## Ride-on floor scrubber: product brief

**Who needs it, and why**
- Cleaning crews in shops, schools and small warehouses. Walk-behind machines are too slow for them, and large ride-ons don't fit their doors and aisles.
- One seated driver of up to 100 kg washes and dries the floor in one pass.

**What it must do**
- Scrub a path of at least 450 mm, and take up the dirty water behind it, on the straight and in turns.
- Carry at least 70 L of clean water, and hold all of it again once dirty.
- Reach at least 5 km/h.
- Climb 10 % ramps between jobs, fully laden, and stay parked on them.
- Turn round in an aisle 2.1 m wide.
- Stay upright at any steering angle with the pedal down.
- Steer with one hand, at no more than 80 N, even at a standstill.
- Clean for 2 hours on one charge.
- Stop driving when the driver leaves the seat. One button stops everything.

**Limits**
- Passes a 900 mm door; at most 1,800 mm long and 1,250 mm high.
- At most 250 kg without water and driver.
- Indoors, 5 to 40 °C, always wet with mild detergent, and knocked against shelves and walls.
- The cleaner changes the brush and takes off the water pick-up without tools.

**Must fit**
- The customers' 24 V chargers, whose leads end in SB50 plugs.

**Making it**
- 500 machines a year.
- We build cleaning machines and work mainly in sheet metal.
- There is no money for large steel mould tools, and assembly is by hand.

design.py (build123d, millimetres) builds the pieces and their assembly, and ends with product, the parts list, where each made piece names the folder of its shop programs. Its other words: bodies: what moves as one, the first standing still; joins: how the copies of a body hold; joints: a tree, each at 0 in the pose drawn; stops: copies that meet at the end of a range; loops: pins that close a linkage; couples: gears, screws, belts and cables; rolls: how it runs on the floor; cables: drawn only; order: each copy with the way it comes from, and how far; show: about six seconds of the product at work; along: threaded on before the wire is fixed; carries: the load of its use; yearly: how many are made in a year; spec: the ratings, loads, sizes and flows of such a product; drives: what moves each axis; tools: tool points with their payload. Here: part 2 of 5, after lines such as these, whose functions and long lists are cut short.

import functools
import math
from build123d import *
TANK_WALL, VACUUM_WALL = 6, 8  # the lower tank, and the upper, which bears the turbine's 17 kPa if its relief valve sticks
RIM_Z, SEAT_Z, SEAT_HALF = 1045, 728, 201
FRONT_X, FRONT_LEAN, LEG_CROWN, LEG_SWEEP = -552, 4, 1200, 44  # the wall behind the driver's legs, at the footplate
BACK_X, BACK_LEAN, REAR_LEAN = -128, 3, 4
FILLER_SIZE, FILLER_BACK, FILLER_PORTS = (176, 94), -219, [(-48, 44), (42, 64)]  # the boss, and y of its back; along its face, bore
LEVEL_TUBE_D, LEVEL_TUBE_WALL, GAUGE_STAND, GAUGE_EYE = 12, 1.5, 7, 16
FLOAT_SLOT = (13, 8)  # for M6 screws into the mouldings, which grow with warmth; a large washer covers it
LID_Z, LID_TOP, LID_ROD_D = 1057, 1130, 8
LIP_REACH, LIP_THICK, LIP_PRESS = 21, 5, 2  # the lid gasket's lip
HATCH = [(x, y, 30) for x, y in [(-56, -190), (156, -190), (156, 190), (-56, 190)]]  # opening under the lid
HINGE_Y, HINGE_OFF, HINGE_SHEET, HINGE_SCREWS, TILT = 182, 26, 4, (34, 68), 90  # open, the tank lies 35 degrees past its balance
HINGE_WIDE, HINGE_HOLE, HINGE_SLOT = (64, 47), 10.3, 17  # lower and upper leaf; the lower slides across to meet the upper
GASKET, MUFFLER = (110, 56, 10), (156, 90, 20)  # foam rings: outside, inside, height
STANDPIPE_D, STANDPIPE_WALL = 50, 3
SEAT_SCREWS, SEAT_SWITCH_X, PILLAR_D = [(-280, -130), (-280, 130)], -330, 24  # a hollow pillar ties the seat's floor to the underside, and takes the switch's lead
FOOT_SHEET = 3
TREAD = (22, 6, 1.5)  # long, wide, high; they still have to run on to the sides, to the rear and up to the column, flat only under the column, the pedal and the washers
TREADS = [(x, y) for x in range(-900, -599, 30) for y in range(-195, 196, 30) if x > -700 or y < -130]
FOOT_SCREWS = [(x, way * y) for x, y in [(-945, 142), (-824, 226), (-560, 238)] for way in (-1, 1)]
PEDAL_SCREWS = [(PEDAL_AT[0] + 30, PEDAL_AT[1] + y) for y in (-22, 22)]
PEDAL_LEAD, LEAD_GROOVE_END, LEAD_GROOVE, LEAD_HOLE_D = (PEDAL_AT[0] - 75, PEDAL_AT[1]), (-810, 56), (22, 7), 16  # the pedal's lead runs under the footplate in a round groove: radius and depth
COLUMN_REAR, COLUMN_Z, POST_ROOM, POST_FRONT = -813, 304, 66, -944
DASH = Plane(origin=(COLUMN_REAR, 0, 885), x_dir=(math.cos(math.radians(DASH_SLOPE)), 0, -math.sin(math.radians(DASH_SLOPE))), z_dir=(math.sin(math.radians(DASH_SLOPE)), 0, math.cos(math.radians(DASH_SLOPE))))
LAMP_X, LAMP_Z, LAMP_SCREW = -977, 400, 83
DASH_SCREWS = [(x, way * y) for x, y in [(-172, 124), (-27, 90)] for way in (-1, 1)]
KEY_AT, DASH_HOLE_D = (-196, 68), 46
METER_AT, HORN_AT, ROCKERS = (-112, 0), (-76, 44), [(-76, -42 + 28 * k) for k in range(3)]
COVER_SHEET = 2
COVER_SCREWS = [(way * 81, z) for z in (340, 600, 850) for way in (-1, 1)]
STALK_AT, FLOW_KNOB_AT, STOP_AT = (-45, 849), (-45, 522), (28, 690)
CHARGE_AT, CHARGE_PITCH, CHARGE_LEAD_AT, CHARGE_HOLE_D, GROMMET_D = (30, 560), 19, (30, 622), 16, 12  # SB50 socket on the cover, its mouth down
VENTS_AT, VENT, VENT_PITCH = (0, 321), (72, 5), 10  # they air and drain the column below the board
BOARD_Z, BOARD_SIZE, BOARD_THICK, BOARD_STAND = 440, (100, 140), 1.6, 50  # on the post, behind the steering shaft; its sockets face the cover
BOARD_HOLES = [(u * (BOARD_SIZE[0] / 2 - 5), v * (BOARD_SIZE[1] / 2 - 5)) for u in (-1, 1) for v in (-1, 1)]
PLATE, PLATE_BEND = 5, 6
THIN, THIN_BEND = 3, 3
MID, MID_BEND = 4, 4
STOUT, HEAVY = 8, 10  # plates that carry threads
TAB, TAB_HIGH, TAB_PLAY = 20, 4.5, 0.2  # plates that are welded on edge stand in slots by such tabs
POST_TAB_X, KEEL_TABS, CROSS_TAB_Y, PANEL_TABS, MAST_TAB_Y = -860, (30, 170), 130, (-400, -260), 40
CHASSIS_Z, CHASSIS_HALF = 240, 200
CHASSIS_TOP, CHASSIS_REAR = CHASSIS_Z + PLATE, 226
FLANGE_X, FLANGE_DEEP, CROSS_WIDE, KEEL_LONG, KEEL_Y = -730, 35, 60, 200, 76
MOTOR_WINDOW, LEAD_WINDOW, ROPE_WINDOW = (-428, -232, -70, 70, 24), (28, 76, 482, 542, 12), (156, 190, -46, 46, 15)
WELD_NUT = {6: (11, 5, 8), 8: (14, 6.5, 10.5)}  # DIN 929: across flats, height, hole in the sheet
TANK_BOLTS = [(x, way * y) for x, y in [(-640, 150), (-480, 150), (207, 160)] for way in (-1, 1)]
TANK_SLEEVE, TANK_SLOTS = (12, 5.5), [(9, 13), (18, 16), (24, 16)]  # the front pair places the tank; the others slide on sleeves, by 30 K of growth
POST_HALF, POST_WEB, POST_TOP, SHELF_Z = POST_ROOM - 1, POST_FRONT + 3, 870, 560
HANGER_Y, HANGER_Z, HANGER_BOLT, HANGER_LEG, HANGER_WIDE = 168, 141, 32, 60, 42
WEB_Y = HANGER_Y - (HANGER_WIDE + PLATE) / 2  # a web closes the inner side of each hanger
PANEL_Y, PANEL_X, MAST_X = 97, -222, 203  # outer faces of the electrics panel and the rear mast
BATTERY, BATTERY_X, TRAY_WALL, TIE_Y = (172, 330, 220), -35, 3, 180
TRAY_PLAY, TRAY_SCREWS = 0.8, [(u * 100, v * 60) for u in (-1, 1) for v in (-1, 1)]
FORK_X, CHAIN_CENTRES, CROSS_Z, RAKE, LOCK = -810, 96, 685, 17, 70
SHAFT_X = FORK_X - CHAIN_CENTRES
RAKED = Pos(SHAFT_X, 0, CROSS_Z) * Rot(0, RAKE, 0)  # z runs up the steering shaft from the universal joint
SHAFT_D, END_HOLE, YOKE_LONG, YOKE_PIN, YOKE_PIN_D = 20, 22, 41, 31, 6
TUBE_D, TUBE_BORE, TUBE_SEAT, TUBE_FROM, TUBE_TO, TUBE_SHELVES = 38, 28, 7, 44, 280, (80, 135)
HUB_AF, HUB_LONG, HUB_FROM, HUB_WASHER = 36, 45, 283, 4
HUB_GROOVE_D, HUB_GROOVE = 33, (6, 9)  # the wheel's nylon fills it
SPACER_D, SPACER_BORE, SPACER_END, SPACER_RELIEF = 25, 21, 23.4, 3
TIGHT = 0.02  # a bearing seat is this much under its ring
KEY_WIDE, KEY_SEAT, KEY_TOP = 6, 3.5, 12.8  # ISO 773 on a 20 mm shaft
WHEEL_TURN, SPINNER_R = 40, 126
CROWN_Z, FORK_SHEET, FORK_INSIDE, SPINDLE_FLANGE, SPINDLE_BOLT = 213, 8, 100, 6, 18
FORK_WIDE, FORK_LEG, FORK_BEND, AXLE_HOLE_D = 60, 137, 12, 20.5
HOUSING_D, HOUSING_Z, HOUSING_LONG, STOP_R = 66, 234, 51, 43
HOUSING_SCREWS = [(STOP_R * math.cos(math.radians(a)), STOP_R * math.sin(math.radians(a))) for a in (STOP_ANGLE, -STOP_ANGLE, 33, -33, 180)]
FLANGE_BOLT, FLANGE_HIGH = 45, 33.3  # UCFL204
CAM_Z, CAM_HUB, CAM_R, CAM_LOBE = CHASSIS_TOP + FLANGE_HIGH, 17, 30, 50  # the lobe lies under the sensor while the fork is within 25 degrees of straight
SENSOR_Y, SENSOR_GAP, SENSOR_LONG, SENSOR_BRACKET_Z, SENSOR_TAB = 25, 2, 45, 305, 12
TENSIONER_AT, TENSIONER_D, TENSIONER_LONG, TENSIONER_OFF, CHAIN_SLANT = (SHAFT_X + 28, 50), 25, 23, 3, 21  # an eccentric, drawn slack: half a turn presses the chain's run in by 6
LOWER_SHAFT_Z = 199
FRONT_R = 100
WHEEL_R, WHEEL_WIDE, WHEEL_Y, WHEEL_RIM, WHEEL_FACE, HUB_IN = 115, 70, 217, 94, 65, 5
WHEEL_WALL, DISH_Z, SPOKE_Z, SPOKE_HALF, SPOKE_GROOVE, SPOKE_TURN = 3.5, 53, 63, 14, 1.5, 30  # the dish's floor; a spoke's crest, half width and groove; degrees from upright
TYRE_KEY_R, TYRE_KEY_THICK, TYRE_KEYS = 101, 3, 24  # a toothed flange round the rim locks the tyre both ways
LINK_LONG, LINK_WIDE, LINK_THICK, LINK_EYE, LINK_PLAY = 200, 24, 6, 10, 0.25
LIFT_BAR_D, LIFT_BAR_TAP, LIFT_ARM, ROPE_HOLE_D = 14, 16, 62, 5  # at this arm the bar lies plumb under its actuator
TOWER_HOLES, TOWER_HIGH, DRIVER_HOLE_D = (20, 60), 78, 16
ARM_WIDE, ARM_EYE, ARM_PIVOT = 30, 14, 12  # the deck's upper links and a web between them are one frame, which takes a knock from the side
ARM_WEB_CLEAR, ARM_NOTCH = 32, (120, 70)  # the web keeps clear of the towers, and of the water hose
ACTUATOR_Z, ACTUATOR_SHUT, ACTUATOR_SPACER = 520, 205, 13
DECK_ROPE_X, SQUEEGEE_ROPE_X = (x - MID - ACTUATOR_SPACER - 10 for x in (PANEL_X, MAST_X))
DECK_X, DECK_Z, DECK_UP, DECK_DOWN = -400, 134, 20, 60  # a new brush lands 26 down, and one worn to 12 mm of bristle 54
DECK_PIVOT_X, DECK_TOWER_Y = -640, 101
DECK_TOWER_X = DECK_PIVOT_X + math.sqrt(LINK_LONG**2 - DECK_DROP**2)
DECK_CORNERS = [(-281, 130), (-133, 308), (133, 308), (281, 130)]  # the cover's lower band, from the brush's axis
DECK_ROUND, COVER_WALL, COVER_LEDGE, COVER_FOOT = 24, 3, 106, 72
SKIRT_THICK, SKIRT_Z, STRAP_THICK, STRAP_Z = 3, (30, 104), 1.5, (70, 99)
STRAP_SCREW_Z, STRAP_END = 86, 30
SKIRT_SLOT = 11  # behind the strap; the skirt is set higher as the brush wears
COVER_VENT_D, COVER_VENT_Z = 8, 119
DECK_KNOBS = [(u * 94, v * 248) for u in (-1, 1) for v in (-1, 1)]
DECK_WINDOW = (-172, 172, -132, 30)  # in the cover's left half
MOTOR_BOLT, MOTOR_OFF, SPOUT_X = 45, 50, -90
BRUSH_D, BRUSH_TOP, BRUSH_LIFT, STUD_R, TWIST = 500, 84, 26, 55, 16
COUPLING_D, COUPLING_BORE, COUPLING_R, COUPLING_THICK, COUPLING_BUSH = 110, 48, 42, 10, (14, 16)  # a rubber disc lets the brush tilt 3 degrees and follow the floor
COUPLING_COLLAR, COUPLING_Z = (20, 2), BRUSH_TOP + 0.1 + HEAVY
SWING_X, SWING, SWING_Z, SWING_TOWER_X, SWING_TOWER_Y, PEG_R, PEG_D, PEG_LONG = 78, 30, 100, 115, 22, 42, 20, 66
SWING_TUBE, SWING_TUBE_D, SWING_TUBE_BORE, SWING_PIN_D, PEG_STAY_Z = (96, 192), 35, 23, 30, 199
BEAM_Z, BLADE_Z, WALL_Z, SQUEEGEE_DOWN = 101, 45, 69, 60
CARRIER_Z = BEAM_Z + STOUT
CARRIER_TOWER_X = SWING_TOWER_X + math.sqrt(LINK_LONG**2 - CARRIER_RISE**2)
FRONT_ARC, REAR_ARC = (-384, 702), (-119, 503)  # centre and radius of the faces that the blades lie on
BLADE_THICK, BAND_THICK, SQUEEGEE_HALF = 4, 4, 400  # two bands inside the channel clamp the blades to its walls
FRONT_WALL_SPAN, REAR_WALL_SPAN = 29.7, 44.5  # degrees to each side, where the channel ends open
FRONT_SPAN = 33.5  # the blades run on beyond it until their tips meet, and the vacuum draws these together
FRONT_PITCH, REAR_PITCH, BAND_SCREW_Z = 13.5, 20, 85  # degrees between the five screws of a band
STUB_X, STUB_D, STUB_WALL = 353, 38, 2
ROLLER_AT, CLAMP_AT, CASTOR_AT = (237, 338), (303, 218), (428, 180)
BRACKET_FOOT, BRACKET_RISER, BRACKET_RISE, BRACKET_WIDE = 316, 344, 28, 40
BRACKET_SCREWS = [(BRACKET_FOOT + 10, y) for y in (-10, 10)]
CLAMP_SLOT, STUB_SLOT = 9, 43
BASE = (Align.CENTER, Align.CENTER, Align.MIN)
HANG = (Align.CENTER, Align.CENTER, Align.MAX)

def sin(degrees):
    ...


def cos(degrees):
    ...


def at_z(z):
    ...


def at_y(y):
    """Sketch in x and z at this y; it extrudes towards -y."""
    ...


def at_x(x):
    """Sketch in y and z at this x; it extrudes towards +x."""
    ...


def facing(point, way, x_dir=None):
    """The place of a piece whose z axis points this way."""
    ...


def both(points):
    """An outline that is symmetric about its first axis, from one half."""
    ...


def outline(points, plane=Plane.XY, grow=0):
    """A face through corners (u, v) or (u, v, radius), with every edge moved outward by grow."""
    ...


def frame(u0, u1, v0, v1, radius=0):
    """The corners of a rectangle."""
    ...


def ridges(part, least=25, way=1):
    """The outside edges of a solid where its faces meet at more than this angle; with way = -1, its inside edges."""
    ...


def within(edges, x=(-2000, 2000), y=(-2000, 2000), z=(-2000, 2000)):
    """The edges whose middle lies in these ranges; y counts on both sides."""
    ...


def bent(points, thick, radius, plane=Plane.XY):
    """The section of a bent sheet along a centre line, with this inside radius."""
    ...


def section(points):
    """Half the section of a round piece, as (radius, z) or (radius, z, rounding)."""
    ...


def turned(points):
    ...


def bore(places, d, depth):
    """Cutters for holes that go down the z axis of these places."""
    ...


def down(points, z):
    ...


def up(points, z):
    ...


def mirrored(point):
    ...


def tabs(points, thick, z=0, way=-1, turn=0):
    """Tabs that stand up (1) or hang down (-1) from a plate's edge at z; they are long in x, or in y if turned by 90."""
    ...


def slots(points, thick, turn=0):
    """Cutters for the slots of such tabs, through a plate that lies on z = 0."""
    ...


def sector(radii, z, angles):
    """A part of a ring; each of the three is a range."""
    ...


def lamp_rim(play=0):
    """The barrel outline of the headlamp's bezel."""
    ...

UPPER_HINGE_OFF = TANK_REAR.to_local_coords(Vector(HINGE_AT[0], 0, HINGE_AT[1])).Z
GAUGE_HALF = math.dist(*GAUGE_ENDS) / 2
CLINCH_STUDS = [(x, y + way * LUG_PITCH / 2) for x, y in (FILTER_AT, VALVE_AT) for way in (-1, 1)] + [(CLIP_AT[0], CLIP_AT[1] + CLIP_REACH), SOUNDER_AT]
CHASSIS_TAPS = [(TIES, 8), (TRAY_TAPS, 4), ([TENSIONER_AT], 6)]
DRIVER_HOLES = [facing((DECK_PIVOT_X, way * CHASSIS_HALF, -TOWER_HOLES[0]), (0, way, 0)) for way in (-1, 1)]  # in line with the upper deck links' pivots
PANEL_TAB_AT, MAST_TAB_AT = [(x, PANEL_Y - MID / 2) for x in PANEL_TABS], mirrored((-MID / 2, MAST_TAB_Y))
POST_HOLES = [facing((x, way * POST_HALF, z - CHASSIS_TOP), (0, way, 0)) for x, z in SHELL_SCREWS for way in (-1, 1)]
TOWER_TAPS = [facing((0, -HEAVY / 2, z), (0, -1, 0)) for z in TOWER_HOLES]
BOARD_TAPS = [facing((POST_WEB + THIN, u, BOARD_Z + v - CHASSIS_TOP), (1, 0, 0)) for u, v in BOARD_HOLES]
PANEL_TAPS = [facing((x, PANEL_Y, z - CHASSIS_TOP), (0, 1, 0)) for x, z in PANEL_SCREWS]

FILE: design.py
SWING_PIN_LONG = SWING_TUBE[1] - SWING_TUBE[0] + 3.3


def make_chassis_plate():
    side, flat = CHASSIS_HALF - PLATE / 2, CHASSIS_HALF - PLATE - PLATE_BEND - 4
    with BuildPart() as plate:
        extrude(bent([(-side, -FLANGE_DEEP), (-side, PLATE / 2), (side, PLATE / 2), (side, -FLANGE_DEEP)], PLATE, PLATE_BEND, at_x(POST_FRONT)), CHASSIS_REAR - POST_FRONT)
        plan = both([(POST_FRONT, POST_HALF + 8, 6), (-760, flat, 30), (FLANGE_X, flat, 3), (FLANGE_X, 220), (196, 220), (196, flat, 3), (CHASSIS_REAR, flat, 6)])
        extrude(outline(plan), 60, both=True, mode=Mode.INTERSECT)
        extrude(outline(frame(*MOTOR_WINDOW)), 10, both=True, mode=Mode.SUBTRACT)  # brush motor, deck rope and leads
        extrude(outline(frame(*ROPE_WINDOW)), 10, both=True, mode=Mode.SUBTRACT)  # squeegee rope
        holes = [([(FORK_X, 0)], HOUSING_D + 0.4), *(([(FORK_X + x, y)], 9 if k < 2 else 6.6) for k, (x, y) in enumerate(HOUSING_SCREWS)), ([(SHAFT_X, 0)], 36), (mirrored((SHAFT_X, FLANGE_BOLT)), 11),
                 ([(SWING_X, 0)], SHAFT_D + 0.3), ([(SWING_X - PEG_R, 0)], PEG_D + 0.3), (CLINCH_STUDS, 5), *CHASSIS_TAPS]
        add([cutter for points, d in holes for cutter in bore(down(points, PLATE), d, PLATE + 0.5)] + bore(DRIVER_HOLES, DRIVER_HOLE_D, PLATE + 1), mode=Mode.SUBTRACT)
        for k, (x, y) in enumerate(TANK_BOLTS):
            long, wide = TANK_SLOTS[k // 2]
            extrude(outline(frame(x - long / 2, x + long / 2, y - wide / 2, y + wide / 2, min(long, wide) / 2)), PLATE, mode=Mode.SUBTRACT)
        add(slots(mirrored((0, WEB_Y)), PLATE), mode=Mode.SUBTRACT)
        add(slots(mirrored((DECK_PIVOT_X, DECK_TOWER_Y)), HEAVY) + slots(PANEL_TAB_AT, MID) + slots([(MAST_X + x, y) for x, y in MAST_TAB_AT], MID, 90), mode=Mode.SUBTRACT)
        add(slots(mirrored((POST_TAB_X, POST_HALF - MID / 2)), MID), mode=Mode.SUBTRACT)  # their outer edges place the post
        add(slots([p for x in KEEL_TABS for p in mirrored((FLANGE_X - x, KEEL_Y))], STOUT) + slots(mirrored((FLANGE_X + MID / 2, CROSS_TAB_Y)), MID, 90), mode=Mode.SUBTRACT)
        add(slots([p for way in (-1, 1) for p in mirrored((way * HANGER_LEG, HANGER_Y))], PLATE, 90), mode=Mode.SUBTRACT)
    return plate.part


def make_cross_member():
    side, end = (CROSS_WIDE - MID) / 2, CHASSIS_HALF - PLATE - 0.2
    with BuildPart() as member:  # closes to a box under the plate, and takes the keels' moment to the flanges
        extrude(bent([(-side, FLANGE_DEEP), (-side, MID / 2), (side, MID / 2), (side, FLANGE_DEEP)], MID, MID_BEND, Plane.XZ), end, both=True)
        for way in (-1, 1):
            extrude(outline([(way * end, FLANGE_DEEP), (way * end, FLANGE_DEEP - PLATE_BEND), (way * (end - PLATE_BEND), FLANGE_DEEP)], Plane.YZ), CROSS_WIDE, both=True, mode=Mode.SUBTRACT)
        add(tabs(mirrored((-side, CROSS_TAB_Y)), MID, FLANGE_DEEP, 1, 90))
    return member.part


def make_keel():
    with BuildPart() as keel:  # stiffens the plate under the fork and the post
        extrude(outline([(0, 0), (-KEEL_LONG, 0), (-KEEL_LONG, 12, 4), (55 - KEEL_LONG, 30, 20), (0, 30)]), STOUT)
        for x in KEEL_TABS:
            extrude(outline(frame(-x - TAB / 2, -x + TAB / 2, -TAB_HIGH, 0)), STOUT)
    return keel.part


def make_post():
    side, web = POST_HALF - THIN / 2, POST_WEB + THIN / 2
    with BuildPart() as post:
        extrude(bent([(COLUMN_REAR - 14, -side), (web, -side), (web, side), (COLUMN_REAR - 14, side)], THIN, THIN_BEND), POST_TOP - CHASSIS_TOP)
        add(bore(POST_HOLES, WELD_NUT[6][2], 4) + bore(BOARD_TAPS, 3, 4), mode=Mode.SUBTRACT)
        add(bore([facing((web + 2, 0, LAMP_Z - CHASSIS_TOP), (1, 0, 0))], GROMMET_D, 5), mode=Mode.SUBTRACT)  # headlamp lead
        add(tabs(mirrored((POST_TAB_X, side)), THIN))
        with Locations((web, SENSOR_Y, SENSOR_BRACKET_Z + PLATE / 2 - CHASSIS_TOP)):
            Box(THIN, SENSOR_TAB + TAB_PLAY, PLATE + TAB_PLAY, mode=Mode.SUBTRACT)
    return post.part


def make_sensor_bracket():
    web = POST_WEB + THIN - SHAFT_X
    with BuildPart() as bracket:  # about the sensor's axis
        extrude(outline(both([(web - THIN + 0.5, SENSOR_TAB / 2), (web, SENSOR_TAB / 2), (web, 11), (12, 11, 6)])), PLATE)
        add(bore([Pos(0, 0, PLATE)], 12.4, PLATE + 1), mode=Mode.SUBTRACT)
    return bracket.part


def shelf(holes, deep):
    """A plate that is welded between the post's flanges."""
    with BuildPart() as plate:
        extrude(outline(frame(-deep, deep, THIN - POST_HALF, POST_HALF - THIN, 2)), PLATE)
        add([cutter for points, d in holes for cutter in bore(down(points, PLATE), d, 6)], mode=Mode.SUBTRACT)
    return plate.part


def make_bearing_shelf():
    return shelf([([(0, 0)], 36), (mirrored((0, FLANGE_BOLT)), 11)], 28)


def make_tube_shelf():
    return shelf([([(0, 0)], TUBE_D + 0.3)], 28)


def seated_tube(outside, inside, long, seat, deep):
    """The section of a tube with a chamfered seat in each end."""
    end = [(inside / 2, deep), (seat / 2, deep), (seat / 2, 0.5), (seat / 2 + 0.5, 0), (outside / 2, 0)]
    return section(end + [(r, long - z) for r, z in reversed(end)])


def make_steering_tube():
    long = TUBE_TO - TUBE_FROM
    with BuildPart() as tube:  # seats for two 6804 bearings
        revolve(seated_tube(TUBE_D, TUBE_BORE, long, 32 - TIGHT, TUBE_SEAT), Axis.Z)
    return tube.part


def make_bearing_spacer():
    long, r, end = TUBE_TO - TUBE_FROM - 2 * TUBE_SEAT, SPACER_D / 2, SPACER_END / 2
    half = [(SPACER_BORE / 2, 0), (end, 0), (end, SPACER_RELIEF - 1), (r, SPACER_RELIEF)]
    with BuildPart() as spacer:  # between the two inner rings, so that the wheel's bolt doesn't draw through the balls
        revolve(section(half + [(u, long - z) for u, z in reversed(half)]), Axis.Z)
    return spacer.part


def make_axle_hanger():
    high, leg = CHASSIS_Z - HANGER_Z, HANGER_LEG
    with BuildPart() as hanger:
        extrude(bent([(-leg, high), (-leg, PLATE / 2), (leg, PLATE / 2), (leg, high)], PLATE, PLATE_BEND, Plane.XZ), HANGER_WIDE / 2, both=True)
        add(tabs([(-leg, 0), (leg, 0)], PLATE, high, 1, 90))
        add(bore(down([(-HANGER_BOLT, 0), (HANGER_BOLT, 0)], PLATE), 11, 6), mode=Mode.SUBTRACT)
    return hanger.part


def make_hanger_web():
    high, half = CHASSIS_Z - HANGER_Z, HANGER_LEG + PLATE / 2
    with BuildPart() as web:  # takes the wheels' fore-and-aft knocks in shear
        extrude(outline([(-half, high), (-half, 0, PLATE_BEND + PLATE), (half, 0, PLATE_BEND + PLATE), (half, high)], Plane.XZ), PLATE / 2, both=True)
        add(tabs([(0, 0)], PLATE, high, 1))
    return web.part


def tower_plate(top, thread):
    with BuildPart() as tower:
        extrude(outline([(-25, 0), (25, 0), (top, TOWER_HIGH, 2), (-top, TOWER_HIGH, 2)], Plane.XZ), HEAVY / 2, both=True)
        add(tabs([(0, 0)], HEAVY))
        add(bore(TOWER_TAPS, thread, HEAVY + 1), mode=Mode.SUBTRACT)
    return tower.part


def make_link_tower():
    return tower_plate(13, 6)


def make_deck_tower():
    return tower_plate(18, 10)


def make_electrics_panel():
    side, rear = PANEL_Y - MID / 2, PANEL_X - MID / 2
    with BuildPart() as panel:
        extrude(bent([(-430, side), (rear, side), (rear, -22)], MID, MID_BEND), 655 - CHASSIS_TOP)
        add(tabs(PANEL_TAB_AT, MID))
        add(bore(PANEL_TAPS, 4, MID + 1), mode=Mode.SUBTRACT)
        add(bore([facing((PANEL_X, 0, ACTUATOR_Z - CHASSIS_TOP), (1, 0, 0))], 6.6, MID + 1), mode=Mode.SUBTRACT)
        extrude(Pos(0, 0, -CHASSIS_TOP) * outline(frame(*LEAD_WINDOW), at_x(PANEL_X - MID - 1)), MID + 2, mode=Mode.SUBTRACT)  # battery and turbine leads
    return panel.part


def make_actuator_mast():
    with BuildPart() as mast:
        extrude(bent([(-36, -66), (-MID / 2, -66), (-MID / 2, 66), (-36, 66)], MID, MID_BEND), ACTUATOR_Z + 18 - CHASSIS_TOP)
        add(tabs(MAST_TAB_AT, MID, turn=90))
        add(bore([facing((0, 0, ACTUATOR_Z - CHASSIS_TOP), (1, 0, 0))], 6.6, MID + 1), mode=Mode.SUBTRACT)
    return mast.part


def make_swing_pin():
    long, r, collar = SWING_PIN_LONG, SWING_PIN_D / 2, CHASSIS_Z - SWING_TUBE[0] + 1.8
    with BuildPart() as pin:
        revolve(section([(4, 0), (9, 0), (9.98, 1), (9.98, long), (r, long), (r, collar), (10, collar), (10, collar + PLATE - 0.5), (0, collar + PLATE - 0.5), (0, END_HOLE), (4, END_HOLE)]), Axis.Z)
    return pin.part


def make_stop_peg():
    with BuildPart() as peg:
        Cylinder(PEG_D / 2, PEG_LONG, align=HANG)
    return peg.part


def make_peg_stay():
    with BuildPart() as stay:  # ties the peg to the pin just above the horns, so that a knock on the squeegee bends neither in the plate
        with BuildSketch():
            Circle(SWING_PIN_D / 2 + STOUT)
            with Locations((-PEG_R, 0)):
                Circle(PEG_D / 2 + STOUT)
            make_hull()
        extrude(amount=STOUT)
        add(bore([Pos(0, 0, STOUT)], SWING_PIN_D + 0.3, STOUT + 1) + bore([Pos(-PEG_R, 0, STOUT)], PEG_D + 0.3, STOUT + 1), mode=Mode.SUBTRACT)
    return stay.part


def tray_form(w):
    """The tray's outside at w = 0, and its inside at w = TRAY_WALL."""
    x, y = BATTERY[0] + TRAY_PLAY + TRAY_WALL, BATTERY[1] / 2 + TRAY_PLAY + TRAY_WALL
    with BuildPart() as form:
        loft([outline(frame(-x, x, -y, y, 12), at_z(w), -w), outline(frame(-x, x, -y, y, 12), at_z(30), 1.5 - w)], ruled=True)
        fillet(form.faces().sort_by(Axis.Z)[0].edges(), 6 - w)
    return form.part


def make_battery_tray():
    with BuildPart() as tray:
        add(tray_form(0))
        add(tray_form(TRAY_WALL), mode=Mode.SUBTRACT)
        with Locations(*down(TRAY_SCREWS, TRAY_WALL)):
            CounterSinkHole(2.25, 4.5, TRAY_WALL, 90)
    return tray.part


def make_battery_bar():
    with BuildPart() as bar:
        extrude(outline(frame(-20, 20, -TIE_Y - 10, TIE_Y + 10, 8)), PLATE)
        add(bore(down(mirrored((0, TIE_Y)), PLATE), 9, 6), mode=Mode.SUBTRACT)
    return bar.part


# ---- Steering
SPINDLE_HOLES = [(u * SPINDLE_BOLT, v * SPINDLE_BOLT) for u in (-1, 1) for v in (-1, 1)]
FORK_TAPS = [facing((u, 0, v), (0, 1, 0)) for u, v in SPINDLE_HOLES]
AXLE_HOLE = facing((FORK_INSIDE / 2 + FORK_SHEET, FRONT_R - CROWN_Z, 0), (1, 0, 0))


def make_fork():
    side = (FORK_INSIDE + FORK_SHEET) / 2
    with BuildPart() as fork:
        extrude(bent([(-side, -FORK_LEG), (-side, -FORK_SHEET / 2), (side, -FORK_SHEET / 2), (side, -FORK_LEG)], FORK_SHEET, FORK_BEND), FORK_WIDE / 2, both=True)
        add(bore([AXLE_HOLE], AXLE_HOLE_D, 2 * side + FORK_SHEET + 1), mode=Mode.SUBTRACT)
        add(bore(FORK_TAPS, 8, 9), mode=Mode.SUBTRACT)
    return fork.part


def make_fork_spindle():
    seat, top = HOUSING_Z - CROWN_Z, HOUSING_Z + HOUSING_LONG - CROWN_Z - 0.5
    with BuildPart() as spindle:  # takes two 6205 bearings
        revolve(section([(0, 0), (34, 0), (34, SPINDLE_FLANGE), (16, SPINDLE_FLANGE), (16, seat), (12.5, seat), (12.5, top - 1), (11.5, top), (4, top), (4, top - END_HOLE), (0, top - END_HOLE)]), Axis.Z)
        add(bore(down(SPINDLE_HOLES, SPINDLE_FLANGE), 9, 7), mode=Mode.SUBTRACT)
    return spindle.part


def make_spindle_housing():
    flange, long, seat = CHASSIS_Z - HOUSING_Z, HOUSING_LONG, (52 - TIGHT) / 2
    with BuildPart() as housing:  # seats for two 6205 bearings
        revolve(section([(23, 15), (seat, 15), (seat, 0.5), (26.5, 0), (51, 0), (51, flange), (HOUSING_D / 2, flange), (HOUSING_D / 2, long - 1), (HOUSING_D / 2 - 1, long),
                         (26.5, long), (seat, long - 0.5), (seat, long - 15), (23, long - 15)]), Axis.Z)
        add(bore(down(HOUSING_SCREWS[:2], flange), 8, 7) + bore(down(HOUSING_SCREWS[2:], flange), 6, 7), mode=Mode.SUBTRACT)
    return housing.part


def key_seat(z, long):
    """The seat for a key in a 20 mm shaft along z, on its +x side."""
    with BuildPart() as seat:
        with BuildSketch(Plane.YZ.offset(SHAFT_D / 2 - KEY_SEAT)):
            with Locations((0, z)):
                SlotOverall(long, KEY_WIDE, rotation=90)
        extrude(amount=KEY_WIDE)
    return seat.part


LOWER_SHAFT_LONG, UPPER_SHAFT_LONG = CROSS_Z - 21 - LOWER_SHAFT_Z, HUB_FROM + HUB_LONG - 22
SPROCKET_KEY, HUB_KEY = (13, 20), (UPPER_SHAFT_LONG - HUB_LONG / 2 + 0.5, 32)  # middle and length
LOWER_PIN, UPPER_PIN = (facing((SHAFT_D / 2, 0, z), (1, 0, 0)) for z in (CROSS_Z - YOKE_PIN - LOWER_SHAFT_Z, YOKE_PIN - 21))


def make_lower_shaft():
    with BuildPart() as shaft:
        Cylinder(SHAFT_D / 2, LOWER_SHAFT_LONG, align=BASE)
        chamfer(shaft.edges().filter_by(GeomType.CIRCLE), 1)
        add(key_seat(*SPROCKET_KEY), mode=Mode.SUBTRACT)
        add(bore([LOWER_PIN], YOKE_PIN_D, SHAFT_D + 1) + bore(up([(0, 0)], 0), 8, END_HOLE), mode=Mode.SUBTRACT)
    return shaft.part


CAM_SCREW = facing((-CAM_HUB, 0, HEAVY / 2), (-1, 0, 0))


def make_steering_cam():
    with BuildPart() as cam:
        Cylinder(CAM_HUB, HEAVY, align=BASE)
        add(sector((CAM_HUB - 1, CAM_R), (0, HEAVY), (-CAM_LOBE, CAM_LOBE)))
        add(bore([Pos(0, 0, HEAVY)], SHAFT_D + 0.2, HEAVY + 1) + bore([CAM_SCREW], 5, CAM_HUB - SHAFT_D / 2 + 1), mode=Mode.SUBTRACT)
    return cam.part


TENSIONER_HOLE = Pos(TENSIONER_OFF, 0, TENSIONER_LONG)


def make_chain_tensioner():
    with BuildPart() as eccentric:
        Cylinder(TENSIONER_D / 2, TENSIONER_LONG, align=BASE)
        add(bore([TENSIONER_HOLE], 6.4, TENSIONER_LONG + 1), mode=Mode.SUBTRACT)
    return eccentric.part


def make_upper_shaft():
    with BuildPart() as shaft:
        Cylinder(SHAFT_D / 2, UPPER_SHAFT_LONG, align=BASE)
        chamfer(shaft.edges().filter_by(GeomType.CIRCLE), 1)
        with Locations(Rot(0, 0, WHEEL_TURN)):
            add(key_seat(*HUB_KEY), mode=Mode.SUBTRACT)
        add(bore([UPPER_PIN], YOKE_PIN_D, SHAFT_D + 1) + bore([Pos(0, 0, UPPER_SHAFT_LONG)], 8, END_HOLE), mode=Mode.SUBTRACT)
    return shaft.part


def hub_bore():
    with BuildPart() as cutter:
        revolve(section([(0, 0), (10.5, 0), (10, 0.5), (10, HUB_LONG - 0.5), (10.5, HUB_LONG), (0, HUB_LONG)]), Axis.Z)
        extrude(outline(frame(0, KEY_TOP, -KEY_WIDE / 2, KEY_WIDE / 2)), HUB_LONG)
    return cutter.part


def hub_outside():
    with BuildPart() as body:
        with BuildSketch():
            RegularPolygon(HUB_AF / 2, 6, major_radius=False)
        extrude(amount=HUB_LONG)
        revolve(section(frame(HUB_GROOVE_D / 2, HUB_AF, *HUB_GROOVE)), Axis.Z, mode=Mode.SUBTRACT)
    return body.part


@functools.cache
def make_keyed_hub():
    with BuildPart() as hub:  # in both rear wheels and the brush drive
        add(hub_outside())
        add(hub_bore(), mode=Mode.SUBTRACT)
    return hub.part


def make_steering_cap():
    with BuildPart() as cap:
        revolve(section([(0, 14.5), (42, 12, 5), (43, 2), (43, 0), (40.6, 0), (39.8, 9.7, 3), (28.8, 10.4), (28.4, -8), (26.9, -8), (26.6, 10.5), (0, 12.1)]), Axis.Z)
    return cap.part


# ---- Panels and trim
def float_slots(points):
    """Cutters for slots that point at the middle of these screws, along which a moulding shrinks more or less.."""
    middle = Vector(*((min(values) + max(values)) / 2 for values in zip(*points)))
    with BuildPart() as cutter:
        with BuildSketch():
            with Locations(*(Plane(origin=point, x_dir=Vector(point) - middle).location for point in points)):
                SlotOverall(*FLOAT_SLOT)
        extrude(amount=FOOT_SHEET)
    return cutter.part


def make_footplate():
    with BuildPart() as plate:
        rear = FRONT_X - 13
        half = [(-815, POST_ROOM + 4, 4), (-972, POST_ROOM + 4, 2), (-953, 234, 118), (-640, 252), (rear + 32, 252, 4), (rear + 30, 215), (rear - 4, 0, 1100)]
        extrude(outline(both(half)), FOOT_SHEET)
        add(float_slots(FOOT_SCREWS + PEDAL_SCREWS), mode=Mode.SUBTRACT)
        add(bore(down([PEDAL_LEAD], FOOT_SHEET), LEAD_HOLE_D, FOOT_SHEET + 1), mode=Mode.SUBTRACT)
        with BuildSketch(at_z(FOOT_SHEET)):
            with Locations(*(Pos(x, y) * Rot(0, 0, 45 + 90 * ((x + y) // 30 % 2)) for x, y in TREADS)):
                SlotOverall(*TREAD[:2])
        extrude(amount=TREAD[2])
    return plate.part


TUBE_ON_DASH = DASH.to_local_coords(DASH.intersect(Axis(RAKED.position, RAKED.z_axis.direction))).X


def make_dash_panel():
    with BuildPart() as panel:
        extrude(outline(both([(-260, 0, 390), (-213, 171, 36), (2, 92, 6)])), COVER_SHEET)
        add(float_slots(DASH_SCREWS), mode=Mode.SUBTRACT)
        for points, d in (([KEY_AT], 22.3), ([HORN_AT], 16.2), ([(TUBE_ON_DASH, 0)], DASH_HOLE_D)):
            add(bore(down(points, COVER_SHEET), d, 3), mode=Mode.SUBTRACT)
        with Locations(*ROCKERS):
            Box(19.2, 13, 6, mode=Mode.SUBTRACT)
        with Locations(METER_AT):
            Box(24, 46, 6, mode=Mode.SUBTRACT)
    return panel.part


CHARGE_SCREWS = [(CHARGE_AT[0] + way * CHARGE_PITCH / 2, CHARGE_AT[1]) for way in (-1, 1)]


def make_column_cover():
    with BuildPart() as cover:  # sketched in y and z
        extrude(outline([(v, u, r) for u, v, r in both([(COLUMN_Z + 1, 109, 3), (815, 92, 0), (882, 94, 3)])]), COVER_SHEET)
        add(float_slots(COVER_SCREWS), mode=Mode.SUBTRACT)
        holes = (([STALK_AT], 12.2), ([FLOW_KNOB_AT], 10.2), ([STOP_AT], 22.3), (CHARGE_SCREWS, 3.4), ([CHARGE_LEAD_AT], CHARGE_HOLE_D))
        for points, d in holes:
            add(bore(down(points, COVER_SHEET), d, 3), mode=Mode.SUBTRACT)
        with BuildSketch():
            with Locations(VENTS_AT):
                with GridLocations(0, VENT_PITCH, 1, 2):
                    SlotOverall(*VENT)
        extrude(amount=COVER_SHEET, mode=Mode.SUBTRACT)
    return cover.part


def make_control_board():
    with BuildPart() as board:
        Box(*BOARD_SIZE, BOARD_THICK, align=BASE)
        add(bore(down(BOARD_HOLES, BOARD_THICK), 3.2, 2), mode=Mode.SUBTRACT)
    return board.part


BEZEL_HIGH = 15


def make_lamp_bezel():
    with BuildPart() as bezel:
        loft([outline(lamp_rim()), outline(lamp_rim(), at_z(BEZEL_HIGH), -1)], ruled=True)
        fillet(bezel.faces().sort_by(Axis.Z)[-1].edges(), 4)
        loft([outline(lamp_rim(), grow=-2.5), outline(lamp_rim(), at_z(BEZEL_HIGH - 2.5), -3.4)], ruled=True, mode=Mode.SUBTRACT)
        fillet(ridges(bezel.part, way=-1), 1.25)
        with Locations((-LAMP_SCREW, 0), (LAMP_SCREW, 0)):
            Cone(4.3, 4.6, BEZEL_HIGH - 1, align=BASE)
            Cone(2.45, 2.25, BEZEL_HIGH, align=BASE, mode=Mode.SUBTRACT)
        extrude(outline(frame(-66, 66, -16, 16, 5)), BEZEL_HIGH, mode=Mode.SUBTRACT)
    return bezel.part


def make_filler_cap():
    r = FILLER_PORTS[1][1] / 2
    with BuildPart() as cap:  # its plug is squeezed in the port, and a bead snaps behind the wall
        plug = [(r - 1, -11, 1), (r + 1.1, -7.5), (r + 0.7, -TANK_WALL), (r + 1, 9.5)]
        revolve(section([(0, -11), *plug, (41.2, 9.5), (41.6, 0), (44, 0), (43.6, 12, 2), (r - 1.5, 12, 2), (r - 2.2, -8.5, 2), (0, -8.5)]), Axis.Z)
        extrude(outline([(-2, -9), (2, -9), (1.4, 11, 1), (-1.4, 11, 1)], Plane.XZ), r - 1, both=True)  # finger bar
        with Locations((8, 20, -12)):
            Cone(1, 1.2, 5, align=BASE, mode=Mode.SUBTRACT)  # lets air in as the water runs out
    return cap.part


def make_hose_cap():
    r = FILLER_PORTS[0][1] / 2
    with BuildPart() as cap:
        plug = [(r + 0.8, 19.6), (r + 0.5, -TANK_WALL), (r + 0.9, -7.5), (r - 0.4, -11), (r - 1.5, -11), (r - 1.9, 19.6)]
        revolve(section([(0, 22), (28.4, 22, 5), (29, 0), (26.8, 0), (26.3, 19.6, 2), *plug, (0, 19.6)]), Axis.Z)
        extrude(outline([(-19, 21), (19, 21), (17, 31, 5), (-17, 31, 5)], Plane.YZ), 1.7, both=True, taper=0)  # finger bar
        for way in (-1, 1):
            extrude(outline([(way * 1.7, 22), (way * 3, 22), (way * 3, 32), (way * 1.4, 32)], Plane.XZ), 20, both=True, mode=Mode.SUBTRACT)
    return cap.part


def make_seat_pad():
    with BuildPart() as pad:
        extrude(outline(both([(-500, 0, 900), (-472, SEAT_HALF - 7, 22), (-160, SEAT_HALF - 7, 22)])), 26, taper=2)
        fillet(pad.faces().sort_by(Axis.Z)[-1].edges(), 8)
        with Locations((-428, 0, 0)):
            add(turned([(0, 20), (56, 20), (54, 25), (22, 39, 60), (0, 39)]))  # pommel
        with Locations(*down(SEAT_SCREWS, 8)):  # a washer on a 6 mm sleeve squeezes this floor
            Cone(10, 11, 19, align=BASE, mode=Mode.SUBTRACT)
            Cone(5.4, 5.1, 8, align=HANG, mode=Mode.SUBTRACT)
        with Locations((SEAT_SWITCH_X, 0)):
            Cone(29.3, 29.1, 4, align=BASE, mode=Mode.SUBTRACT)
    return pad.part


def make_lid_gasket():
    high = LID_Z - RIM_Z
    ring = lambda z, grow: outline(HATCH, at_z(z), grow)
    with BuildPart() as gasket:
        # The lid lies on the body. The lip is drawn free: the lid's weight bends it down, and the vacuum presses it back on the lid
        loft([ring(0, 7), ring(high + LIP_PRESS - LIP_THICK, LIP_REACH), ring(high + LIP_PRESS, LIP_REACH - 1)], ruled=True)
        loft([ring(LIP_THICK + 1, 6.4), ring(high + LIP_PRESS, LIP_REACH - 2)], ruled=True, mode=Mode.SUBTRACT)
        extrude(ring(0, 7), high, taper=3)
        extrude(ring(0, 1.5), -VACUUM_WALL, taper=1)  # squeezed in the opening
        extrude(ring(-VACUUM_WALL, -4), high + VACUUM_WALL, taper=-1, mode=Mode.SUBTRACT)
    return gasket.part


def rod(d, long, inside=0):
    with BuildPart() as stock:
        Cylinder(d / 2, long, align=BASE)
        if inside:
            Cylinder(inside / 2, long, align=BASE, mode=Mode.SUBTRACT)
    return stock.part


LID_ROD_LONG, STANDPIPE_LONG, LEVEL_TUBE_LONG, STUB_LONG = 392, 315, 2 * round(GAUGE_HALF) - 16, 50


def make_lid_rod():
    return rod(LID_ROD_D, LID_ROD_LONG)


def make_standpipe():
    return rod(STANDPIPE_D, STANDPIPE_LONG, STANDPIPE_D - 2 * STANDPIPE_WALL)

def make_level_tube():
    return rod(LEVEL_TUBE_D, LEVEL_TUBE_LONG, LEVEL_TUBE_D - 2 * LEVEL_TUBE_WALL)


def make_suction_stub():
    return rod(STUB_D, STUB_LONG, STUB_D - 2 * STUB_WALL)  # for 38 mm hose


def make_turbine_gasket():
    return rod(GASKET[0], GASKET[2], GASKET[1])


def make_muffler():
    return rod(MUFFLER[0], MUFFLER[2], MUFFLER[1])


def hinge_leaf(wide, off, heel, slot=9):
    """A channel whose web lies on the tank's rear."""
    side = (wide - HINGE_SHEET) / 2
    with BuildPart() as leaf:
        extrude(bent([(-side, 70), (-side, HINGE_SHEET / 2), (side, HINGE_SHEET / 2), (side, 70)], HINGE_SHEET, 4, at_x(-50)), 140)
        ear = [(14, -1), (84, -1), (84, 24, 4), (8, off + 14, 20), *heel, (14, 12, 1)]
        extrude(outline(ear, Plane.XZ), wide, both=True, mode=Mode.INTERSECT)
        add(bore([facing((0, wide / 2, off), (0, 1, 0))], HINGE_HOLE, wide + 1), mode=Mode.SUBTRACT)
        for v in HINGE_SCREWS:
            extrude(outline(frame(v - 4.5, v + 4.5, -slot / 2, slot / 2, 4.5)), HINGE_SHEET, mode=Mode.SUBTRACT)
    return leaf.part


def make_lower_hinge_leaf():
    return hinge_leaf(HINGE_WIDE[0], HINGE_OFF, [(-14, HINGE_OFF + 14, 12), (-14, 12, 10)], HINGE_SLOT)


def make_upper_hinge_leaf():
    turn, reach = TILT - REAR_LEAN, HINGE_OFF - HINGE_SHEET
    at_stop = lambda u, v: (v * cos(turn) + u * sin(turn), UPPER_HINGE_OFF + u * cos(turn) - v * sin(turn))
    return hinge_leaf(HINGE_WIDE[1], UPPER_HINGE_OFF, [(*at_stop(-8, -30), 3), (*at_stop(-reach, -30), 2), (*at_stop(-reach, -17), 2), (-12, 12, 8)])  # its heel lies on the lower leaf when the tank is open


# ---- Rear wheels; z runs outward from the tyre's inner side
RIM_SEAT = [(WHEEL_RIM, WHEEL_WIDE - 3), (WHEEL_RIM + 0.4, WHEEL_WIDE / 2), (WHEEL_RIM, 3)]


def tyre_key():
    """The flange that stands in the tyre, with the notches that the rubber fills.."""
    with BuildPart() as flange:
        with BuildSketch(at_z(WHEEL_WIDE / 2)):
            Circle(TYRE_KEY_R)
            Circle(WHEEL_RIM - 1, mode=Mode.SUBTRACT)
            with PolarLocations(TYRE_KEY_R + 1, TYRE_KEYS, 180 / TYRE_KEYS):
                Circle(6, mode=Mode.SUBTRACT)
        extrude(amount=-TYRE_KEY_THICK)
    return flange.part


def wheel_face(w):
    """All that lies behind the dished face and its five spokes at w = 0, and behind their wall at w = WHEEL_WALL."""
    lip, bank, foot = WHEEL_WIDE - 3, SPOKE_HALF + 9, DISH_Z - 12
    dish = [(35, WHEEL_FACE, 7), (44, DISH_Z, 6), (77, DISH_Z, 14), (WHEEL_RIM - 5, lip, 4)]
    crest = [(SPOKE_HALF, SPOKE_Z, 7), (5, SPOKE_Z, 6), (0, SPOKE_Z - 1.4 * SPOKE_GROOVE, 7)]
    if w:
        crest = [(SPOKE_HALF + 0.4, SPOKE_Z - 1, 7)]
    with BuildPart() as face:
        with BuildSketch(Plane.XZ):
            add(outline([(-10, -10), (-10, WHEEL_FACE), *dish, (WHEEL_R, lip), (WHEEL_R, -10)], grow=-w))
            split(bisect_by=Plane.YZ)
        revolve(axis=Axis.Z)
        with BuildPart(mode=Mode.PRIVATE) as spoke:
            side = [(bank, foot), *crest]
            extrude(outline([*side, *((-y, *rest) for y, *rest in reversed(side) if y)], at_x(24), -w), WHEEL_RIM - 24)
        with PolarLocations(0, 5):
            add(spoke.part)
        if not w:
            fillet(ridges(face.part, 15, -1), WHEEL_WALL / 2)
    return face.part


@functools.cache
def make_wheel_centre():
    hub_end, lip, under = HUB_IN + HUB_LONG, WHEEL_WIDE - 3, WHEEL_FACE - WHEEL_WALL
    with BuildPart() as hollow:  # from behind
        revolve(section([(0, 0), (WHEEL_RIM - 3.6, 0), (WHEEL_RIM - 4.3, lip), (0, lip)]), Axis.Z)
        add(wheel_face(WHEEL_WALL), mode=Mode.INTERSECT)
        with BuildSketch(at_z(WHEEL_FACE - 2)):
            RegularPolygon(HUB_AF / 2 + 4, 6, major_radius=False)
        extrude(amount=HUB_IN - WHEEL_FACE + 2, taper=0.7, mode=Mode.SUBTRACT)
        fillet([e for e in ridges(hollow.part) if abs((e @ 0.5).Z - under) < 0.01 and math.hypot((e @ 0.5).X, (e @ 0.5).Y) < 26], WHEEL_WALL / 2)
        with BuildPart(mode=Mode.PRIVATE) as rib:
            extrude(outline([(-1.3, lip), (1.3, lip), (0.75, 12), (-0.75, 12)], at_x(19)), WHEEL_RIM - 19)
        with PolarLocations(0, 15):
            add(rib.part, mode=Mode.SUBTRACT)
    with BuildPart() as centre:
        revolve(section([(0, 3), (0, lip + 1), (WHEEL_RIM, lip + 1), *RIM_SEAT]), Axis.Z)
        add(wheel_face(0), mode=Mode.INTERSECT)
        add(hollow.part, mode=Mode.SUBTRACT)
        add(tyre_key())
        add(Pos(0, 0, HUB_IN) * hub_outside(), mode=Mode.SUBTRACT)
        with BuildSketch(at_z(hub_end)) as mouth:
            RegularPolygon(HUB_AF / 2, 6, major_radius=False)
            fillet(mouth.vertices(), 2 * WHEEL_WALL)
        extrude(amount=WHEEL_FACE - hub_end, taper=-0.6, mode=Mode.SUBTRACT)
    return centre.part


def make_tyre():
    with BuildPart() as tyre:  # cured on to the rim, which is blasted and primed with a bonding agent
        revolve(section([(WHEEL_RIM + 4, 0, 3), (WHEEL_R - 1, 0, 9), (WHEEL_R + 0.13, WHEEL_WIDE / 2, 250), (WHEEL_R - 1, WHEEL_WIDE, 9), (WHEEL_RIM + 4, WHEEL_WIDE, 3), *RIM_SEAT]), Axis.Z)
        add(tyre_key(), mode=Mode.SUBTRACT)
    return tyre.part


def make_wheel_cap():
    with BuildPart() as cap:
        revolve(section([(0, 7), (26.5, 5.5, 3), (27, 1.8), (27, 0), (25, 0), (24.7, 3.5), (18.9, 3.9), (18.6, -5), (17.8, -7), (16.6, -7), (16.4, 4), (0, 5)]), Axis.Z)
    return cap.part


# ---- Lifts
def make_link():
    with BuildPart() as link:
        with BuildSketch():
            with Locations((LINK_LONG / 2, 0)):
                SlotCenterToCenter(LINK_LONG, LINK_WIDE)
                with GridLocations(LINK_LONG, 0, 2, 1):
                    Circle(LINK_EYE / 2, mode=Mode.SUBTRACT)
            with Locations((LIFT_ARM, 0)):
                Circle(3.3, mode=Mode.SUBTRACT)
        extrude(amount=LINK_THICK)
    return link.part


def turnbuckle(d, head, ring, ball):
    """A turnbuckle between two rod ends, ISO 12240-4 E, of bore d."""
    with BuildPart() as link:
        with BuildSketch(at_x(1.5 * head)):
            RegularPolygon(d / 2 + 2.5, 6, major_radius=False)
        extrude(amount=LINK_LONG - 3 * head)
        with Locations((LINK_LONG / 2, 0)):
            Cylinder(d / 2, LINK_LONG - head + 4, rotation=(0, 90, 0))
            with GridLocations(LINK_LONG, 0, 2, 1):
                Cylinder(head / 2, ring)
                Cylinder(d / 2 + 1.5, ball)
                Cylinder(d / 2 + 0.03, ball, mode=Mode.SUBTRACT)
    return link.part


def make_pitch_link():
    return turnbuckle(8, 24, 6, 8)  # its length sets the squeegee's pitch


def make_level_link():
    return turnbuckle(ARM_PIVOT, 34, 8, 10)  # its length sets the deck level with the floor


ARM_Y = DECK_TOWER_Y + HEAVY / 2 + LINK_PLAY + 1  # the arms' inner faces


def make_deck_arm():
    with BuildPart() as arm:
        with BuildSketch():
            with Locations((LINK_LONG / 2, 0)):
                SlotCenterToCenter(LINK_LONG, ARM_WIDE)
                Rectangle(TAB + TAB_PLAY, STOUT + TAB_PLAY, mode=Mode.SUBTRACT)
                with GridLocations(LINK_LONG, 0, 2, 1):
                    Circle(ARM_EYE / 2, mode=Mode.SUBTRACT)
        extrude(amount=HEAVY)
    return arm.part


def make_arm_web():
    front, rear, middle, (notch, half) = ARM_WEB_CLEAR, LINK_LONG - ARM_WEB_CLEAR, LINK_LONG / 2, ARM_NOTCH
    with BuildPart() as web:
        extrude(outline(both([(front, ARM_Y), (rear, ARM_Y), (rear, half, 4), (notch, half, 30)])), STOUT)
        extrude(outline(frame(middle - TAB / 2, middle + TAB / 2, -ARM_Y - TAB_HIGH, ARM_Y + TAB_HIGH)), STOUT)
    return web.part


LIFT_BAR_LONG = 2 * (SWING_TOWER_Y + LINK_PLAY + 1) + HEAVY
LIFT_BAR_ENDS, ROPE_HOLE = [Pos(0, 0, LIFT_BAR_LONG), Rot(180, 0, 0)], facing((LIFT_BAR_D / 2, 0, LIFT_BAR_LONG / 2), (1, 0, 0))


def make_lift_bar():
    with BuildPart() as bar:
        Cylinder(LIFT_BAR_D / 2, LIFT_BAR_LONG, align=BASE)
        add(bore(LIFT_BAR_ENDS, 6, LIFT_BAR_TAP) + bore([ROPE_HOLE], ROPE_HOLE_D, LIFT_BAR_D + 1), mode=Mode.SUBTRACT)
    return bar.part


# ---- Brush deck; its cover, skirt and strap are built about the brush's axis, at their height over the floor
DECK_PLAN = both([(x, y, DECK_ROUND) for x, y in DECK_CORNERS])
MOTOR_BOLTS = [(u * MOTOR_BOLT, v * MOTOR_BOLT) for u in (-1, 1) for v in (-1, 1)]
DECK_NUTS = DECK_KNOBS + [(DECK_ROPE_X - DECK_X, 0)]
COVER_VENT = facing((0, 7 - DECK_CORNERS[1][1], COVER_VENT_Z), (0, -1, 0))
STRAP_SCREWS = [Rot(0, 0, turn) * place for turn in (0, 180) for place in (facing((0, -DECK_CORNERS[1][1], STRAP_SCREW_Z), (0, -1, 0)),
                *(facing((way * DECK_CORNERS[3][0], -STRAP_END, STRAP_SCREW_Z), (way, 0, 0)) for way in (-1, 1)))]


def make_deck_plate():
    with BuildPart() as plate:
        extrude(outline(DECK_PLAN, grow=-20), PLATE)
        for points, d in (([(0, 0)], 50.4), (MOTOR_BOLTS, 9), (DECK_NUTS, WELD_NUT[8][2]), ([(SPOUT_X, 0)], 16.3)):
            add(bore(down(points, PLATE), d, 6), mode=Mode.SUBTRACT)
        add(slots(mirrored((DECK_TOWER_X - DECK_X, DECK_TOWER_Y)), HEAVY), mode=Mode.SUBTRACT)
    return plate.part


def deck_form(w):
    """The cover's outside at w = 0, and its inside at w = COVER_WALL."""
    rings = [(COVER_FOOT, 0.6), (COVER_LEDGE - 0.45 * w, -0.9), (COVER_LEDGE + 5 - 0.45 * w, -7), (DECK_Z + COVER_WALL - w, -9)]
    with BuildPart() as form:
        loft([outline(DECK_PLAN, at_z(z), grow - w) for z, grow in rings], ruled=True)
        for (z, _), radius in zip(rings[1:], (7 - w, 3 + w, 6 - w)):
            fillet(within(form.edges(), z=(z - 0.01, z + 0.01)), radius)
    return form.part


def make_deck_cover():
    with BuildPart() as cover:  # two like halves, each drawn off sideways with its skirt
        add(deck_form(0))
        add(deck_form(COVER_WALL), mode=Mode.SUBTRACT)
        split(bisect_by=at_y(-1))
        extrude(outline(frame(*DECK_WINDOW, 20), at_z(DECK_Z - 1)), 6, mode=Mode.SUBTRACT)
        add(bore(down(DECK_KNOBS[::2], DECK_Z + COVER_WALL), 9, 5) + bore(STRAP_SCREWS[:3], 5.5, 6) + bore([COVER_VENT], COVER_VENT_D, 6), mode=Mode.SUBTRACT)
    return cover.part


def deck_band(stand_off, thick, z, slot=0):
    """A strip round the left half of the deck."""
    with BuildPart() as band:
        extrude(outline(DECK_PLAN, at_z(z[0]), stand_off + thick), z[1] - z[0])
        extrude(outline(DECK_PLAN, at_z(z[0]), stand_off), z[1] - z[0], mode=Mode.SUBTRACT)
        split(bisect_by=at_y(-2))
        for place in STRAP_SCREWS[:3]:
            upright = Plane(origin=place.position, x_dir=(0, 0, 1), z_dir=place.z_axis.direction)
            extrude(outline(frame(-slot - 2.75, 2.75, -2.75, 2.75, 2.75), upright.offset(-1)), 7, mode=Mode.SUBTRACT)
    return band.part


def make_skirt():
    return deck_band(0, SKIRT_THICK, SKIRT_Z, SKIRT_SLOT)


def make_skirt_strap():
    return deck_band(SKIRT_THICK, STRAP_THICK, STRAP_Z)


STUDS = [(STUD_R * cos(120 * k), STUD_R * sin(120 * k)) for k in range(3)]
DISC_BOLTS = [(COUPLING_R * cos(30 + 60 * k), COUPLING_R * sin(30 + 60 * k)) for k in range(6)]  # by turns into the drive plate and into the spider


def make_drive_plate():
    with BuildPart() as plate:
        with BuildSketch():
            Circle(STUD_R + 13)
            Circle(COUPLING_BORE / 2, mode=Mode.SUBTRACT)
            with Locations(*STUDS):
                Circle(3, mode=Mode.SUBTRACT)
            with Locations(*DISC_BOLTS[::2]):
                Circle(4, mode=Mode.SUBTRACT)
            with Locations(*DISC_BOLTS[1::2]):
                Circle(10, mode=Mode.SUBTRACT)  # room for the heads of the spider's screws
        extrude(amount=HEAVY)
    return plate.part


def make_hub_spider():
    with BuildPart() as spider:
        with BuildSketch():
            Circle(COUPLING_R - 11)
            with PolarLocations(COUPLING_R / 2, 3, 90):
                SlotCenterToCenter(COUPLING_R, 24)
            RegularPolygon(HUB_AF / 2 + 0.15, 6, major_radius=False, mode=Mode.SUBTRACT)
            with Locations(*DISC_BOLTS[1::2]):
                Circle(4, mode=Mode.SUBTRACT)
        extrude(amount=STOUT)
    return spider.part


def make_coupling_bush(bore_d=8.2):
    d, long = COUPLING_BUSH
    with BuildPart() as bush:  # its collar lies in the rubber, between the loops of cord
        add(rod(d, long, bore_d))
        add(Pos(0, 0, (long - COUPLING_COLLAR[1]) / 2) * rod(*COUPLING_COLLAR, d))
    return bush.part


def make_coupling_disc():
    with BuildPart() as disc:
        add(rod(COUPLING_D, COUPLING_THICK, COUPLING_BORE))
        add([place * make_coupling_bush(0) for place in down(DISC_BOLTS, (COUPLING_THICK - COUPLING_BUSH[1]) / 2)], mode=Mode.SUBTRACT)
    return disc.part


# ---- Squeegee
def make_swing_plate():
    horn = SWING + math.degrees(math.asin(PEG_D / 2 / PEG_R))  # its horns meet the peg
    ray = lambda r, a, way: (-r * cos(a), way * r * sin(a))
    with BuildPart() as plate:
        half = [(-28, 0, 28), (*ray(31, horn, 1), 2), (*ray(50, horn, 1), 2), (*ray(50, horn + 16, 1), 3), (-4, 34, 6), (SWING_TOWER_X - SWING_X + 30, 34, 4)]
        extrude(outline(both(half)), PLATE)
        Cylinder(SWING_TUBE_D / 2 + 0.15, 3 * PLATE, mode=Mode.SUBTRACT)
        add(slots(mirrored((SWING_TOWER_X - SWING_X, SWING_TOWER_Y)), HEAVY), mode=Mode.SUBTRACT)
    return plate.part


def make_swing_tube(bore_d=SWING_TUBE_BORE):
    half = [(bore_d / 2, (SWING_TUBE_BORE + 1 - bore_d) / 2), (SWING_TUBE_BORE / 2 + 0.5, 0), (SWING_TUBE_D / 2, 0)]
    with BuildPart() as tube:  # for two flanged bushes 20 x 23, reamed through after welding
        revolve(section(half + [(r, SWING_TUBE[1] - SWING_TUBE[0] - z) for r, z in reversed(half)]), Axis.Z)
    return tube.part


def on_arc(arc, out, angle):
    return (arc[0] + (arc[1] + out) * cos(angle), (arc[1] + out) * sin(angle))


BRACKET_TAPS = [(x, side + y) for _, side in mirrored(CASTOR_AT) for x, y in BRACKET_SCREWS]


def make_squeegee_beam():
    with BuildPart() as beam:
        with BuildSketch():
            with BuildLine():
                front = ThreePointArc(*(on_arc(FRONT_ARC, -BLADE_THICK - PLATE, a) for a in (-FRONT_WALL_SPAN, 0, FRONT_WALL_SPAN)))
                rear = ThreePointArc(*(on_arc(REAR_ARC, BLADE_THICK + PLATE, a) for a in (-REAR_WALL_SPAN, 0, REAR_WALL_SPAN)))
                for end in (0, 1):
                    Line(front @ end, rear @ end)
            make_face()
        extrude(amount=STOUT)
        add(bore(down(mirrored(ROLLER_AT) + mirrored(CLAMP_AT), STOUT), 8, STOUT + 1) + bore([Pos(STUB_X, 0, STOUT)], STUB_D - 2 * STUB_WALL, STOUT + 1), mode=Mode.SUBTRACT)
        add(bore(down(BRACKET_TAPS, STOUT), 6, STOUT + 1), mode=Mode.SUBTRACT)
    return beam.part


# The rolled strips of the squeegee: arc, inner radius from it, thickness, degrees to each side, z range, screw hole
STRIPS = {"front wall": (FRONT_ARC, -BLADE_THICK - PLATE, PLATE, FRONT_WALL_SPAN, (WALL_Z, BEAM_Z), 5.5),
          "rear wall": (REAR_ARC, BLADE_THICK, PLATE, REAR_WALL_SPAN, (WALL_Z, BEAM_Z), 5.5),
          "front blade": (FRONT_ARC, -BLADE_THICK, BLADE_THICK, FRONT_SPAN, (BLADE_Z, BEAM_Z), 5.5),
          "rear blade": (REAR_ARC, 0, BLADE_THICK, math.degrees(math.asin(SQUEEGEE_HALF / (REAR_ARC[1] + BLADE_THICK))), (BLADE_Z, BEAM_Z), 5.5),
          "front band": (FRONT_ARC, 0, BAND_THICK, FRONT_WALL_SPAN - 0.5, (WALL_Z + 2, BEAM_Z - 1), 5),
          "rear band": (REAR_ARC, -BAND_THICK, BAND_THICK, REAR_WALL_SPAN - 0.6, (WALL_Z + 2, BEAM_Z - 1), 5)}
NOTCHES, NOTCH = [-21 + 6 * k for k in range(8)], (6, 12)  # let the water under the front blade


def strip_holes(name):
    arc, out, thick = STRIPS[name][:3]
    return [Rot(0, 0, k * (FRONT_PITCH if arc == FRONT_ARC else REAR_PITCH)) * facing((arc[1] + out + thick, 0, BAND_SCREW_Z), (1, 0, 0)) for k in range(-2, 3)]


def rolled_strip(name, notches=()):
    """Built about its arc's centre."""
    arc, out, thick, span, (z0, z1), hole = STRIPS[name]
    r = arc[1] + out
    with BuildPart() as strip:
        add(sector((r, r + thick), (z0, z1), (-span, span)))
        add(bore(strip_holes(name), hole, thick + 1), mode=Mode.SUBTRACT)
        for a in notches:
            with Locations(Rot(0, 0, a) * Pos(r, 0, z0)):
                Box(3 * thick, NOTCH[0], 2 * NOTCH[1], mode=Mode.SUBTRACT)
    return strip.part


WALL_SCREWS = {"front wall": [place * Pos(0, 0, -PLATE) * Rot(180, 0, 0) for place in strip_holes("front wall")], "rear wall": strip_holes("rear wall")}
WALL_SINK = 11.2  # ISO 10642 M5


def channel_wall(name):
    with BuildPart() as wall:
        add(rolled_strip(name))
        with Locations(*(place * Pos(0, 0, 1) for place in WALL_SCREWS[name])):
            Cone(2, WALL_SINK / 2 + 1, WALL_SINK / 2 - 1, align=HANG, mode=Mode.SUBTRACT)
    return wall.part


def make_front_wall():
    return channel_wall("front wall")


def make_rear_wall():
    return channel_wall("rear wall")


def make_front_blade():
    return rolled_strip("front blade", NOTCHES)


def make_rear_blade():
    return rolled_strip("rear blade")


def make_front_band():
    return rolled_strip("front band")


def make_rear_band():
    return rolled_strip("rear band")


def make_squeegee_carrier():
    (x, y), front, arm, inner = CLAMP_AT, CARRIER_TOWER_X - 34, BRACKET_FOOT - 4, CASTOR_AT[1] + BRACKET_WIDE / 2 + 2
    with BuildPart() as carrier:
        extrude(outline(both([(front, y + 22, 10), (x + 20, y + 22, 6), (x + 20, inner, 3), (arm, inner, 3), (arm, 150, 30), (STUB_X + 20, 44, 10)])), PLATE)
        # Open to the rear: the beam slides off when its knobs are eased, and pulls out of them if it snags
        for u, v, wide in ((x, -y, CLAMP_SLOT), (x, y, CLAMP_SLOT), (STUB_X, 0, STUB_SLOT)):
            extrude(outline(frame(u - wide / 2, u + 60, v - wide / 2, v + wide / 2, wide / 2)), PLATE, mode=Mode.SUBTRACT)
        add(slots(mirrored((CARRIER_TOWER_X, SWING_TOWER_Y)), HEAVY), mode=Mode.SUBTRACT)
    return carrier.part


def make_castor_bracket():
    foot, top = MID / 2, BRACKET_RISE + MID / 2
    with BuildPart() as bracket:
        extrude(bent([(BRACKET_FOOT, foot), (BRACKET_RISER, foot), (BRACKET_RISER, top), (CASTOR_AT[0] + 18, top)], MID, MID_BEND, Plane.XZ), BRACKET_WIDE / 2, both=True)
        extrude(outline(frame(BRACKET_FOOT, CASTOR_AT[0] + 18, -BRACKET_WIDE / 2, BRACKET_WIDE / 2, 4)), BRACKET_RISE + MID, mode=Mode.INTERSECT)
        add(bore(down(BRACKET_SCREWS, MID), 6.6, MID + 1) + bore([Pos(CASTOR_AT[0], 0, BRACKET_RISE + MID)], WELD_NUT[8][2], MID + 1), mode=Mode.SUBTRACT)
    return bracket.part


ROLLER_SLEEVE, ROLLER_CROWN, ROLLER_BORE, ROLLER_Z = 20, 11, 12.5, CARRIER_Z + 1.6
ROLLER_HIGH = ROLLER_SLEEVE - 0.5


def make_roller():
    with BuildPart() as roller:
        revolve(section([(ROLLER_BORE / 2, 0), (10, 0), (10.2, 2), (39.5, 2, 3), (40, ROLLER_CROWN), (39.5, ROLLER_HIGH, 4), (ROLLER_BORE / 2, ROLLER_HIGH)]), Axis.Z)
    return roller.part


# ---- Standard fasteners
def socket(screw, across, top, deep):
    with BuildPart() as drive:
        add(screw)
        with BuildSketch(at_z(top)):
            RegularPolygon(across / 2, 6, major_radius=False)
        extrude(amount=-deep, mode=Mode.SUBTRACT)
    return drive.part


def shank(d, long):
    return [(d / 2, 0), (d / 2, 0.6 - long), (d / 2 - 0.6, -long), (0, -long)]
